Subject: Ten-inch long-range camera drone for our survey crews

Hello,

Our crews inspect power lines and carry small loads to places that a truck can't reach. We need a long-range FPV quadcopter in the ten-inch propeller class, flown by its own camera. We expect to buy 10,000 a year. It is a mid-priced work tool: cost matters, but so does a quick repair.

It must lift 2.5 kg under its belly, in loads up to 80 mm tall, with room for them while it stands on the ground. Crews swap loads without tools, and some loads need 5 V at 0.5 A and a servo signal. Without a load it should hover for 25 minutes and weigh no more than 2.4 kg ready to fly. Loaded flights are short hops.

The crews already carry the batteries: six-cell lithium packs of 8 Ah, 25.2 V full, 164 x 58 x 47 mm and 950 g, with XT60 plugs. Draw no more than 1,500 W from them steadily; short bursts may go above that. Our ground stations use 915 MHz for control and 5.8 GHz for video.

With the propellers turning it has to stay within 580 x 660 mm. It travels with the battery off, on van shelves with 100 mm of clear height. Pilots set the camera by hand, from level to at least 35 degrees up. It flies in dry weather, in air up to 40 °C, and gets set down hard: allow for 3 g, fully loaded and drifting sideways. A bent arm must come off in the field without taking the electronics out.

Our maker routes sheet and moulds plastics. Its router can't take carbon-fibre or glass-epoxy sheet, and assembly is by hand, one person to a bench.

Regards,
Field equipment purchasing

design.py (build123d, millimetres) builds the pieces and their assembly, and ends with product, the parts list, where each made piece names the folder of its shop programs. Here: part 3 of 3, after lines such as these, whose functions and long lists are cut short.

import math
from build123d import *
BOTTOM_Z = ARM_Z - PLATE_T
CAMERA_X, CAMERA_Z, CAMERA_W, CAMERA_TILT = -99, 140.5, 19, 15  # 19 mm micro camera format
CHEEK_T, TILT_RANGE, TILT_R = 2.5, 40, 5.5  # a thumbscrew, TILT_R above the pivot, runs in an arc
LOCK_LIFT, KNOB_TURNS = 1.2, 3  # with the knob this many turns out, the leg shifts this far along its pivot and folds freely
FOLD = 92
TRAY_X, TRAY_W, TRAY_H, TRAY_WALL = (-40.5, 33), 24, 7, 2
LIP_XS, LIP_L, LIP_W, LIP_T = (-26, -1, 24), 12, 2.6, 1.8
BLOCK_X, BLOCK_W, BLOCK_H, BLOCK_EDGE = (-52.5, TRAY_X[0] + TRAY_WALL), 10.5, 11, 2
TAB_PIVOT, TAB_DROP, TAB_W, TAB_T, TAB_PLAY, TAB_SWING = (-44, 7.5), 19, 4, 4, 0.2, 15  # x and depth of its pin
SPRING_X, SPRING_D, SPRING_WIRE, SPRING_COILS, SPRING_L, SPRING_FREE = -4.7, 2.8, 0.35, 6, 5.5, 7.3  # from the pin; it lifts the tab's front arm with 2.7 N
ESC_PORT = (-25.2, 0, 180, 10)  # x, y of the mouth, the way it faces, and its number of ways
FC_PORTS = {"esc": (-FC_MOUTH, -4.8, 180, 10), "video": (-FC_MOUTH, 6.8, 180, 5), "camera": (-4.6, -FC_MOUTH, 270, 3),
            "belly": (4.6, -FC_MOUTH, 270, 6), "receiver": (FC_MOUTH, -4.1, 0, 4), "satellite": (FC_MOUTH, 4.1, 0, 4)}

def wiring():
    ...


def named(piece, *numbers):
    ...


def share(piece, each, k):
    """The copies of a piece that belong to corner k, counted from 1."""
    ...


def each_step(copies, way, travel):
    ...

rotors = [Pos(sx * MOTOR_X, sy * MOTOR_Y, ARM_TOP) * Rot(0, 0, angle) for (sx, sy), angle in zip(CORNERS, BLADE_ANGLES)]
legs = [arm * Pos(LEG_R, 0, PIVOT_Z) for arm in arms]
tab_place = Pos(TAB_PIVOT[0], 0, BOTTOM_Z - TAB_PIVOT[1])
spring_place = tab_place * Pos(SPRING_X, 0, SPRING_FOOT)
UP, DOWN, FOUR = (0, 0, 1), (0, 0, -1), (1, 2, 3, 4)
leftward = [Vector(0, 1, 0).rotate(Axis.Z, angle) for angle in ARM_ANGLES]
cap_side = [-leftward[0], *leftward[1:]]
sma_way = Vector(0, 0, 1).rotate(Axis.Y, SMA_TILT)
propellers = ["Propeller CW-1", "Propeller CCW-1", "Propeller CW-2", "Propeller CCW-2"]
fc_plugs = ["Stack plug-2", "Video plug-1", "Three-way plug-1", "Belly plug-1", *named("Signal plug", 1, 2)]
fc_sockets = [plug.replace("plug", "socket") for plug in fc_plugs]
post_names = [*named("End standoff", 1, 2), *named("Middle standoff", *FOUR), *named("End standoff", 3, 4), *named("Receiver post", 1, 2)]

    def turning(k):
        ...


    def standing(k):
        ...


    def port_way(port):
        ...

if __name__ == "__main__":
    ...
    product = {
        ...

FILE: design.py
        "joins": [
            *[[copy, "Deck-1", "press"] for copy in (*named("Press nut", *range(1, 9)), *named("Dowel", *range(1, 9)))],
            *[[nut, "Bottom plate-1", "press"] for nut in named("Press nut", *range(9, 15))],
            *[[f"Tape wrap-{k}", f"Arm-{k}", "glue"] for k in FOUR],  # tape and pad are self-adhesive
            *[[f"Pivot bolt-{k}", f"Knob-{k}", "glue"] for k in FOUR],  # the hexagons carry the torque; the glue only keeps them in
            *[[f"Pivot nut-{k}", f"Leg-{k}", "glue"] for k in FOUR],
            ["Battery pad-1", "Top plate-1", "glue"],
            *[[strap_name, "Battery-1", "tie"] for strap_name in named("Strap", 1, 2)],  # drawn tight and closed by hook and loop
            *[[strap_name, "Top plate-1", "tie"] for strap_name in named("Strap", 1, 2)],
            *[[can, "Speed controller-1", "solder"] for can in named("Capacitor", 1, 2)],
            *[[can, "Deck-1", "glue"] for can in named("Capacitor", 1, 2)],  # each is bedded in neutral-cure silicone, so that its legs carry no weight
            ["Thermal pad-1", "Speed controller-1", "glue"],
            ["Heat sink-1", "Thermal pad-1", "glue"],
            ["Tab pin-1", "Belly tray-1", "press"],
            ["Stack socket-1", "Speed controller-1", "solder"],
            *[[socket, "Flight controller-1", "solder"] for socket in fc_sockets],
            *[[plug, plug.replace("plug", "socket"), "press"] for plug in ("Stack plug-1", *fc_plugs)],  # the plugs hold by their contacts' springs and pull out by hand
            ["Battery plug-1", "Power socket-1", "press"],
            ["Satellite receiver-1", "Tail bracket-1", "press"],
            ["Receiver antenna-1", "Tail bracket-1", "snap"],
            ["Belly header-1", "Belly tray-1", "glue"],
        ],
        "joints": [
            *[{"name": f"rotor {k}", "type": "hinge", "on": "frame", "moves": f"rotor {k}", "at": list(rotors[k - 1].position), "axis": [0, 0, 1]} for k in FOUR],
            *[{"name": f"leg {k}", "type": "turn-slide", "on": "frame", "moves": f"leg {k}", "at": list(legs[k - 1].position), "axis": list(leftward[k - 1]),
               "range": {"turn": [0, FOLD], "slide": [0, LOCK_LIFT]}, "after": {f"knob {k}": 360 * KNOB_TURNS, f"leg {k}.slide": LOCK_LIFT},
               "holds_by": [f"Leg-{k}", f"Clamp jaw-{k}"], "lifted": True} for k in FOUR],
            *[{"name": f"knob {k}", "type": "screw", "on": f"leg {k}", "moves": f"knob {k}", "at": list(legs[k - 1].position), "axis": list(-leftward[k - 1]), "pitch": 0.5,
               "range": [0, 5040], "comes_out": True} for k in FOUR],
            {"name": "camera tilt", "type": "hinge", "on": "frame", "moves": "camera", "at": [CAMERA_X, 0, CAMERA_Z], "axis": [0, 1, 0], "range": [-CAMERA_TILT, TILT_RANGE - CAMERA_TILT],
             "holds_by": ["Camera-1", "Camera plate-1"]},
            {"name": "tab", "type": "hinge", "on": "frame", "moves": "tab", "at": list(tab_place.position), "axis": [0, -1, 0], "range": [0, TAB_SWING]},
            {"name": "release plate", "type": "slide", "on": "frame", "moves": "release plate", "at": [0, 0, BOTTOM_Z - TRAY_H + LIP_T], "axis": [1, 0, 0], "range": [0, TRAY_X[1] - BLOCK_X[1]],
             "after": {"tab": TAB_SWING}, "holds_by": ["Belly tab-1", "Release plate-1"], "comes_out": True},
        ],
        "stops": [*[{"joint": f"leg {k}.{move}", "at": end, "between": [f"Leg-{k}", f"Clamp jaw-{k}"]} for k in FOUR for move, most in (("turn", FOLD), ("slide", LOCK_LIFT)) for end in (0, most)],
                  *[{"joint": "camera tilt", "at": angle - CAMERA_TILT, "between": ["Thumbscrew-1", "Camera plate-1"]} for angle in (0, TILT_RANGE)],
                  *[{"joint": "tab", "at": angle, "between": ["Belly tab-1", "Belly tray-1"]} for angle in (0, TAB_SWING)],
                  {"joint": "release plate", "at": 0, "between": ["Release plate-1", "Belly tray-1"]}],
        "springs": [{"copy": "Tab spring-1", "from": ["frame", list(spring_place.position)], "to": ["tab", list((spring_place * Pos(0, 0, SPRING_L)).position)]}],
        # 0.0106 N m per ampere: 40 A steady and 58 A peak; 13,000 rpm under the propeller's load
        "drives": [{"joint": f"rotor {k}", "by": [f"Motor stator-{k}", f"Motor bell-{k}"], "rated": 0.42, "peak": 0.61, "speed": 78000, "brake": False} for k in FOUR],
        "tools": [{"on": "Release plate-1", "at": [0, 0, BOTTOM_Z - TRAY_H], "payload_kg": 2.5}],
        "carries": [{"on": ["Release plate-1"], "newtons": 25}],
        "balances": True,
        # Rails: VBAT 21 to 25.2 V from the pack, 53 A steady and 120 A for 10 s, by XT60 and two 12 AWG leads to the speed controller, which has two cans
        #   (12 A of ripple), 24 ceramic capacitors and two suppressors on it; 3.3 V 0.15 A there for the four motor processors. Two feeds of VBAT, each with a 1 A fuse
        #   and a ground pin, go by the ten-way lead: 0.7 A for the video transmitter, and 0.55 A for the flight controller, which makes 5 V 2 A and 3.3 V 0.6 A.
        # Motors 1 to 4: one bridge of six 100 A transistors each, whose own shunt trips it at 80 to 110 A, and three 16 AWG wires along the arm;
        #   position from back-EMF against a star point, so no encoder and no brake.
        # Flight controller: four throttle signals, current and telemetry by the ten-way lead; camera (5 V, video), video transmitter (VBAT, video, control),
        #   receiver and satellite receiver (5 V, serial) and belly header (5 V 0.5 A through a switch that limits at 1 A, pulse) each by a lead from its own socket;
        #   the antennas by coaxial leads.
        # The pack has no fuse or protection board, as is usual on such craft: the flight controller reads its voltage and the shunts' current, holds the four motors
        #   together to 120 A for 10 s and to 52 A after that, and warns at 21 V. Hover takes 340 W, 27 minutes of the pack; with the payload, 46 A.
        # Stop: the radio's arming switch and the lost-link failsafe cut the bridges; the XT60 plug isolates the craft.
        "cables": wiring(),
        "order": [
            {"put": ["Deck-1"]},
            each_step(named("Press nut", *range(1, 9)), UP, 10),
            each_step(named("Dowel", *range(1, 9)), DOWN, 15),
            *[step for n, post in enumerate(post_names, 1) for step in (each_step([post], UP, 10), each_step([f"Deck screw-{n}"], DOWN, 15))],  # one hand holds the post, the other drives
            *[each_step([f"Arm-{k}"], DOWN, 20) for k in FOUR],  # the deck stands upside down on its posts; each arm drops onto its dowels, its tip on a 28 mm rest
            {"group": "bottom", "steps": [{"put": ["Bottom plate-1"]}, each_step(named("Press nut", *range(9, 13)), DOWN, 10), each_step(named("Press nut", 13, 14), UP, 10)]},
            each_step(["@bottom"], DOWN, 20),
            each_step([*named("Arm screw", *FOUR), *named("Stack screw", *FOUR)], DOWN, 45),
            each_step(named("Arm screw", 5, 6, 7, 8), UP, 25),
            *[each_step([*standing(k), *turning(k)], UP, 30) for k in FOUR],
            each_step(named("Motor screw", *range(1, 17)), DOWN, 20),
            each_step(named("Stack nut", *FOUR), UP, 25),
            {"group": "speed controller", "steps": [{"put": ["Speed controller-1"]}, each_step(["Stack socket-1"], UP, 12), each_step(["Thermal pad-1", *named("Capacitor", 1, 2)], DOWN, 12),
                                                    each_step(["Heat sink-1"], DOWN, 10), each_step(named("Grommet", *FOUR), UP, 10), each_step(["Stack plug-1"], port_way(ESC_PORT), 8)]},
            each_step(["@speed controller"], UP, 40),
            each_step(["Power socket-1"], UP, 30),  # soldered to the board on the bench, it stands on its two leads until the top plate comes down over it
            {"put": named("Tape wrap", *FOUR), "in_place": "wound"},
            {"group": "flight controller", "steps": [{"put": ["Flight controller-1"]}, each_step(fc_sockets, UP, 10),
                                                     each_step(named("Grommet", 5, 6, 7, 8), UP, 10)]},
            each_step(["@flight controller"], UP, 30),
            each_step(named("Stack nut", 5, 6, 7, 8), UP, 15),
            *[each_step([plug], port_way(port), 5) for plug, port in zip(fc_plugs, FC_PORTS.values())],
            each_step(["Video transmitter-1", "Receiver-1"], UP, 35),
            each_step(named("Transmitter screw", *FOUR), DOWN, 15),
            each_step(named("Receiver screw", 1, 2), UP, 20),
            each_step(named("Camera plate", 1, 2), UP, 15),
            each_step(["Camera-1"], UP, 35),
            each_step(["Camera screw-1"], (0, 1, 0), 12),
            each_step(["Camera screw-2"], (0, -1, 0), 12),
            each_step(["Thumbscrew-1"], (0, 1, 0), 12),
            each_step(["Thumbscrew-2"], (0, -1, 0), 12),
            {"group": "tail", "steps": [{"put": ["Tail bracket-1"]}, each_step(["Satellite receiver-1"], (0, 1, 0), 30), each_step(["Receiver antenna-1"], DOWN, 10)]},
            each_step(["@tail"], UP, 35),
            {"group": "antenna mount", "steps": [{"put": ["Antenna mount-1"]}, each_step(["Antenna jack-1"], -sma_way, 20), each_step(["Antenna nut-1"], sma_way, 15)]},

            each_step(["@antenna mount"], UP, 25),
            each_step(["Top plate-1"], UP, 30),
            each_step([*named("Top screw", *range(1, 9)), *named("Socket screw", 1, 2), "Battery pad-1"], UP, 15),  # with these ten out, the plate lifts off its socket
            each_step(["Video antenna-1"], sma_way, 15),
            {"group": "belly", "steps": [{"put": ["Belly tray-1"]}, each_step(["Release plate-1"], (1, 0, 0), 75), each_step(["Tab spring-1"], UP, 12),
                                         each_step(["Belly tab-1"], UP, 22), each_step(["Tab pin-1"], (0, 1, 0), 15), each_step(["Belly header-1"], (-1, 0, 0), 10)]},
            each_step(["@belly"], DOWN, 20),
            each_step(named("Tray screw", 1, 2), DOWN, 15),
            *[step for k in FOUR for step in (
                each_step([f"Clamp jaw-{k}"], -cap_side[k - 1], 15),
                each_step([f"Clamp cap-{k}"], cap_side[k - 1], 15),
                each_step(share("Tapping screw", 2, k), cap_side[k - 1], 20),
                {"put": [f"Leg-{k}"], "path": [list(leftward[k - 1] * LOCK_LIFT), [0, 0, -25]]},
                each_step([f"Pivot nut-{k}"], leftward[k - 1], 10),
                {"group": f"knob {k}", "steps": [{"put": [f"Knob-{k}"]}, each_step([f"Pivot bolt-{k}"], -leftward[k - 1], 35)]},
                each_step([f"@knob {k}"], -leftward[k - 1], 35))],
            each_step(propellers, UP, 25),
            each_step(named("Propeller nut", *FOUR), UP, 15),
            each_step(["Battery-1"], UP, 30),
            {"put": named("Strap", 1, 2), "in_place": "threaded"},
            each_step(["Battery plug-1", "Plus sleeve-1", "Minus sleeve-1", "Balance plug-1"], UP, 55),
        ],
        "show": [
            {"move": {"camera tilt": 25, "tab": TAB_SWING, **{f"knob {k}": 360 * KNOB_TURNS for k in FOUR}}, "seconds": 0.5},
            {"move": {f"leg {k}.slide": LOCK_LIFT for k in FOUR}, "seconds": 0.2},
            {"move": {"release plate": 45, **{f"leg {k}.turn": 90 for k in FOUR}}, "seconds": 0.9},
            {"move": {"camera tilt": -CAMERA_TILT, "release plate": 0, **{f"leg {k}.turn": 0 for k in FOUR}}, "seconds": 0.9},
            {"move": {f"leg {k}.slide": 0 for k in FOUR}, "seconds": 0.2},
            {"move": {"camera tilt": 0, "tab": 0, **{f"knob {k}": 0 for k in FOUR}}, "seconds": 0.5},
            {"move": {f"rotor {k}": 3600 * (-1) ** k for k in FOUR}, "seconds": 3.2},
        ],
        "spec": {"grams": 2200, "volts": 25.2, "watts": 1500,
                 "loads": [*[{"on": f"Motor base-{k}", "newtons": 38, "way": [0, 0, 1]} for k in FOUR], *[{"joint": f"leg {k}.turn", "newtons": 20} for k in FOUR]]},
    }
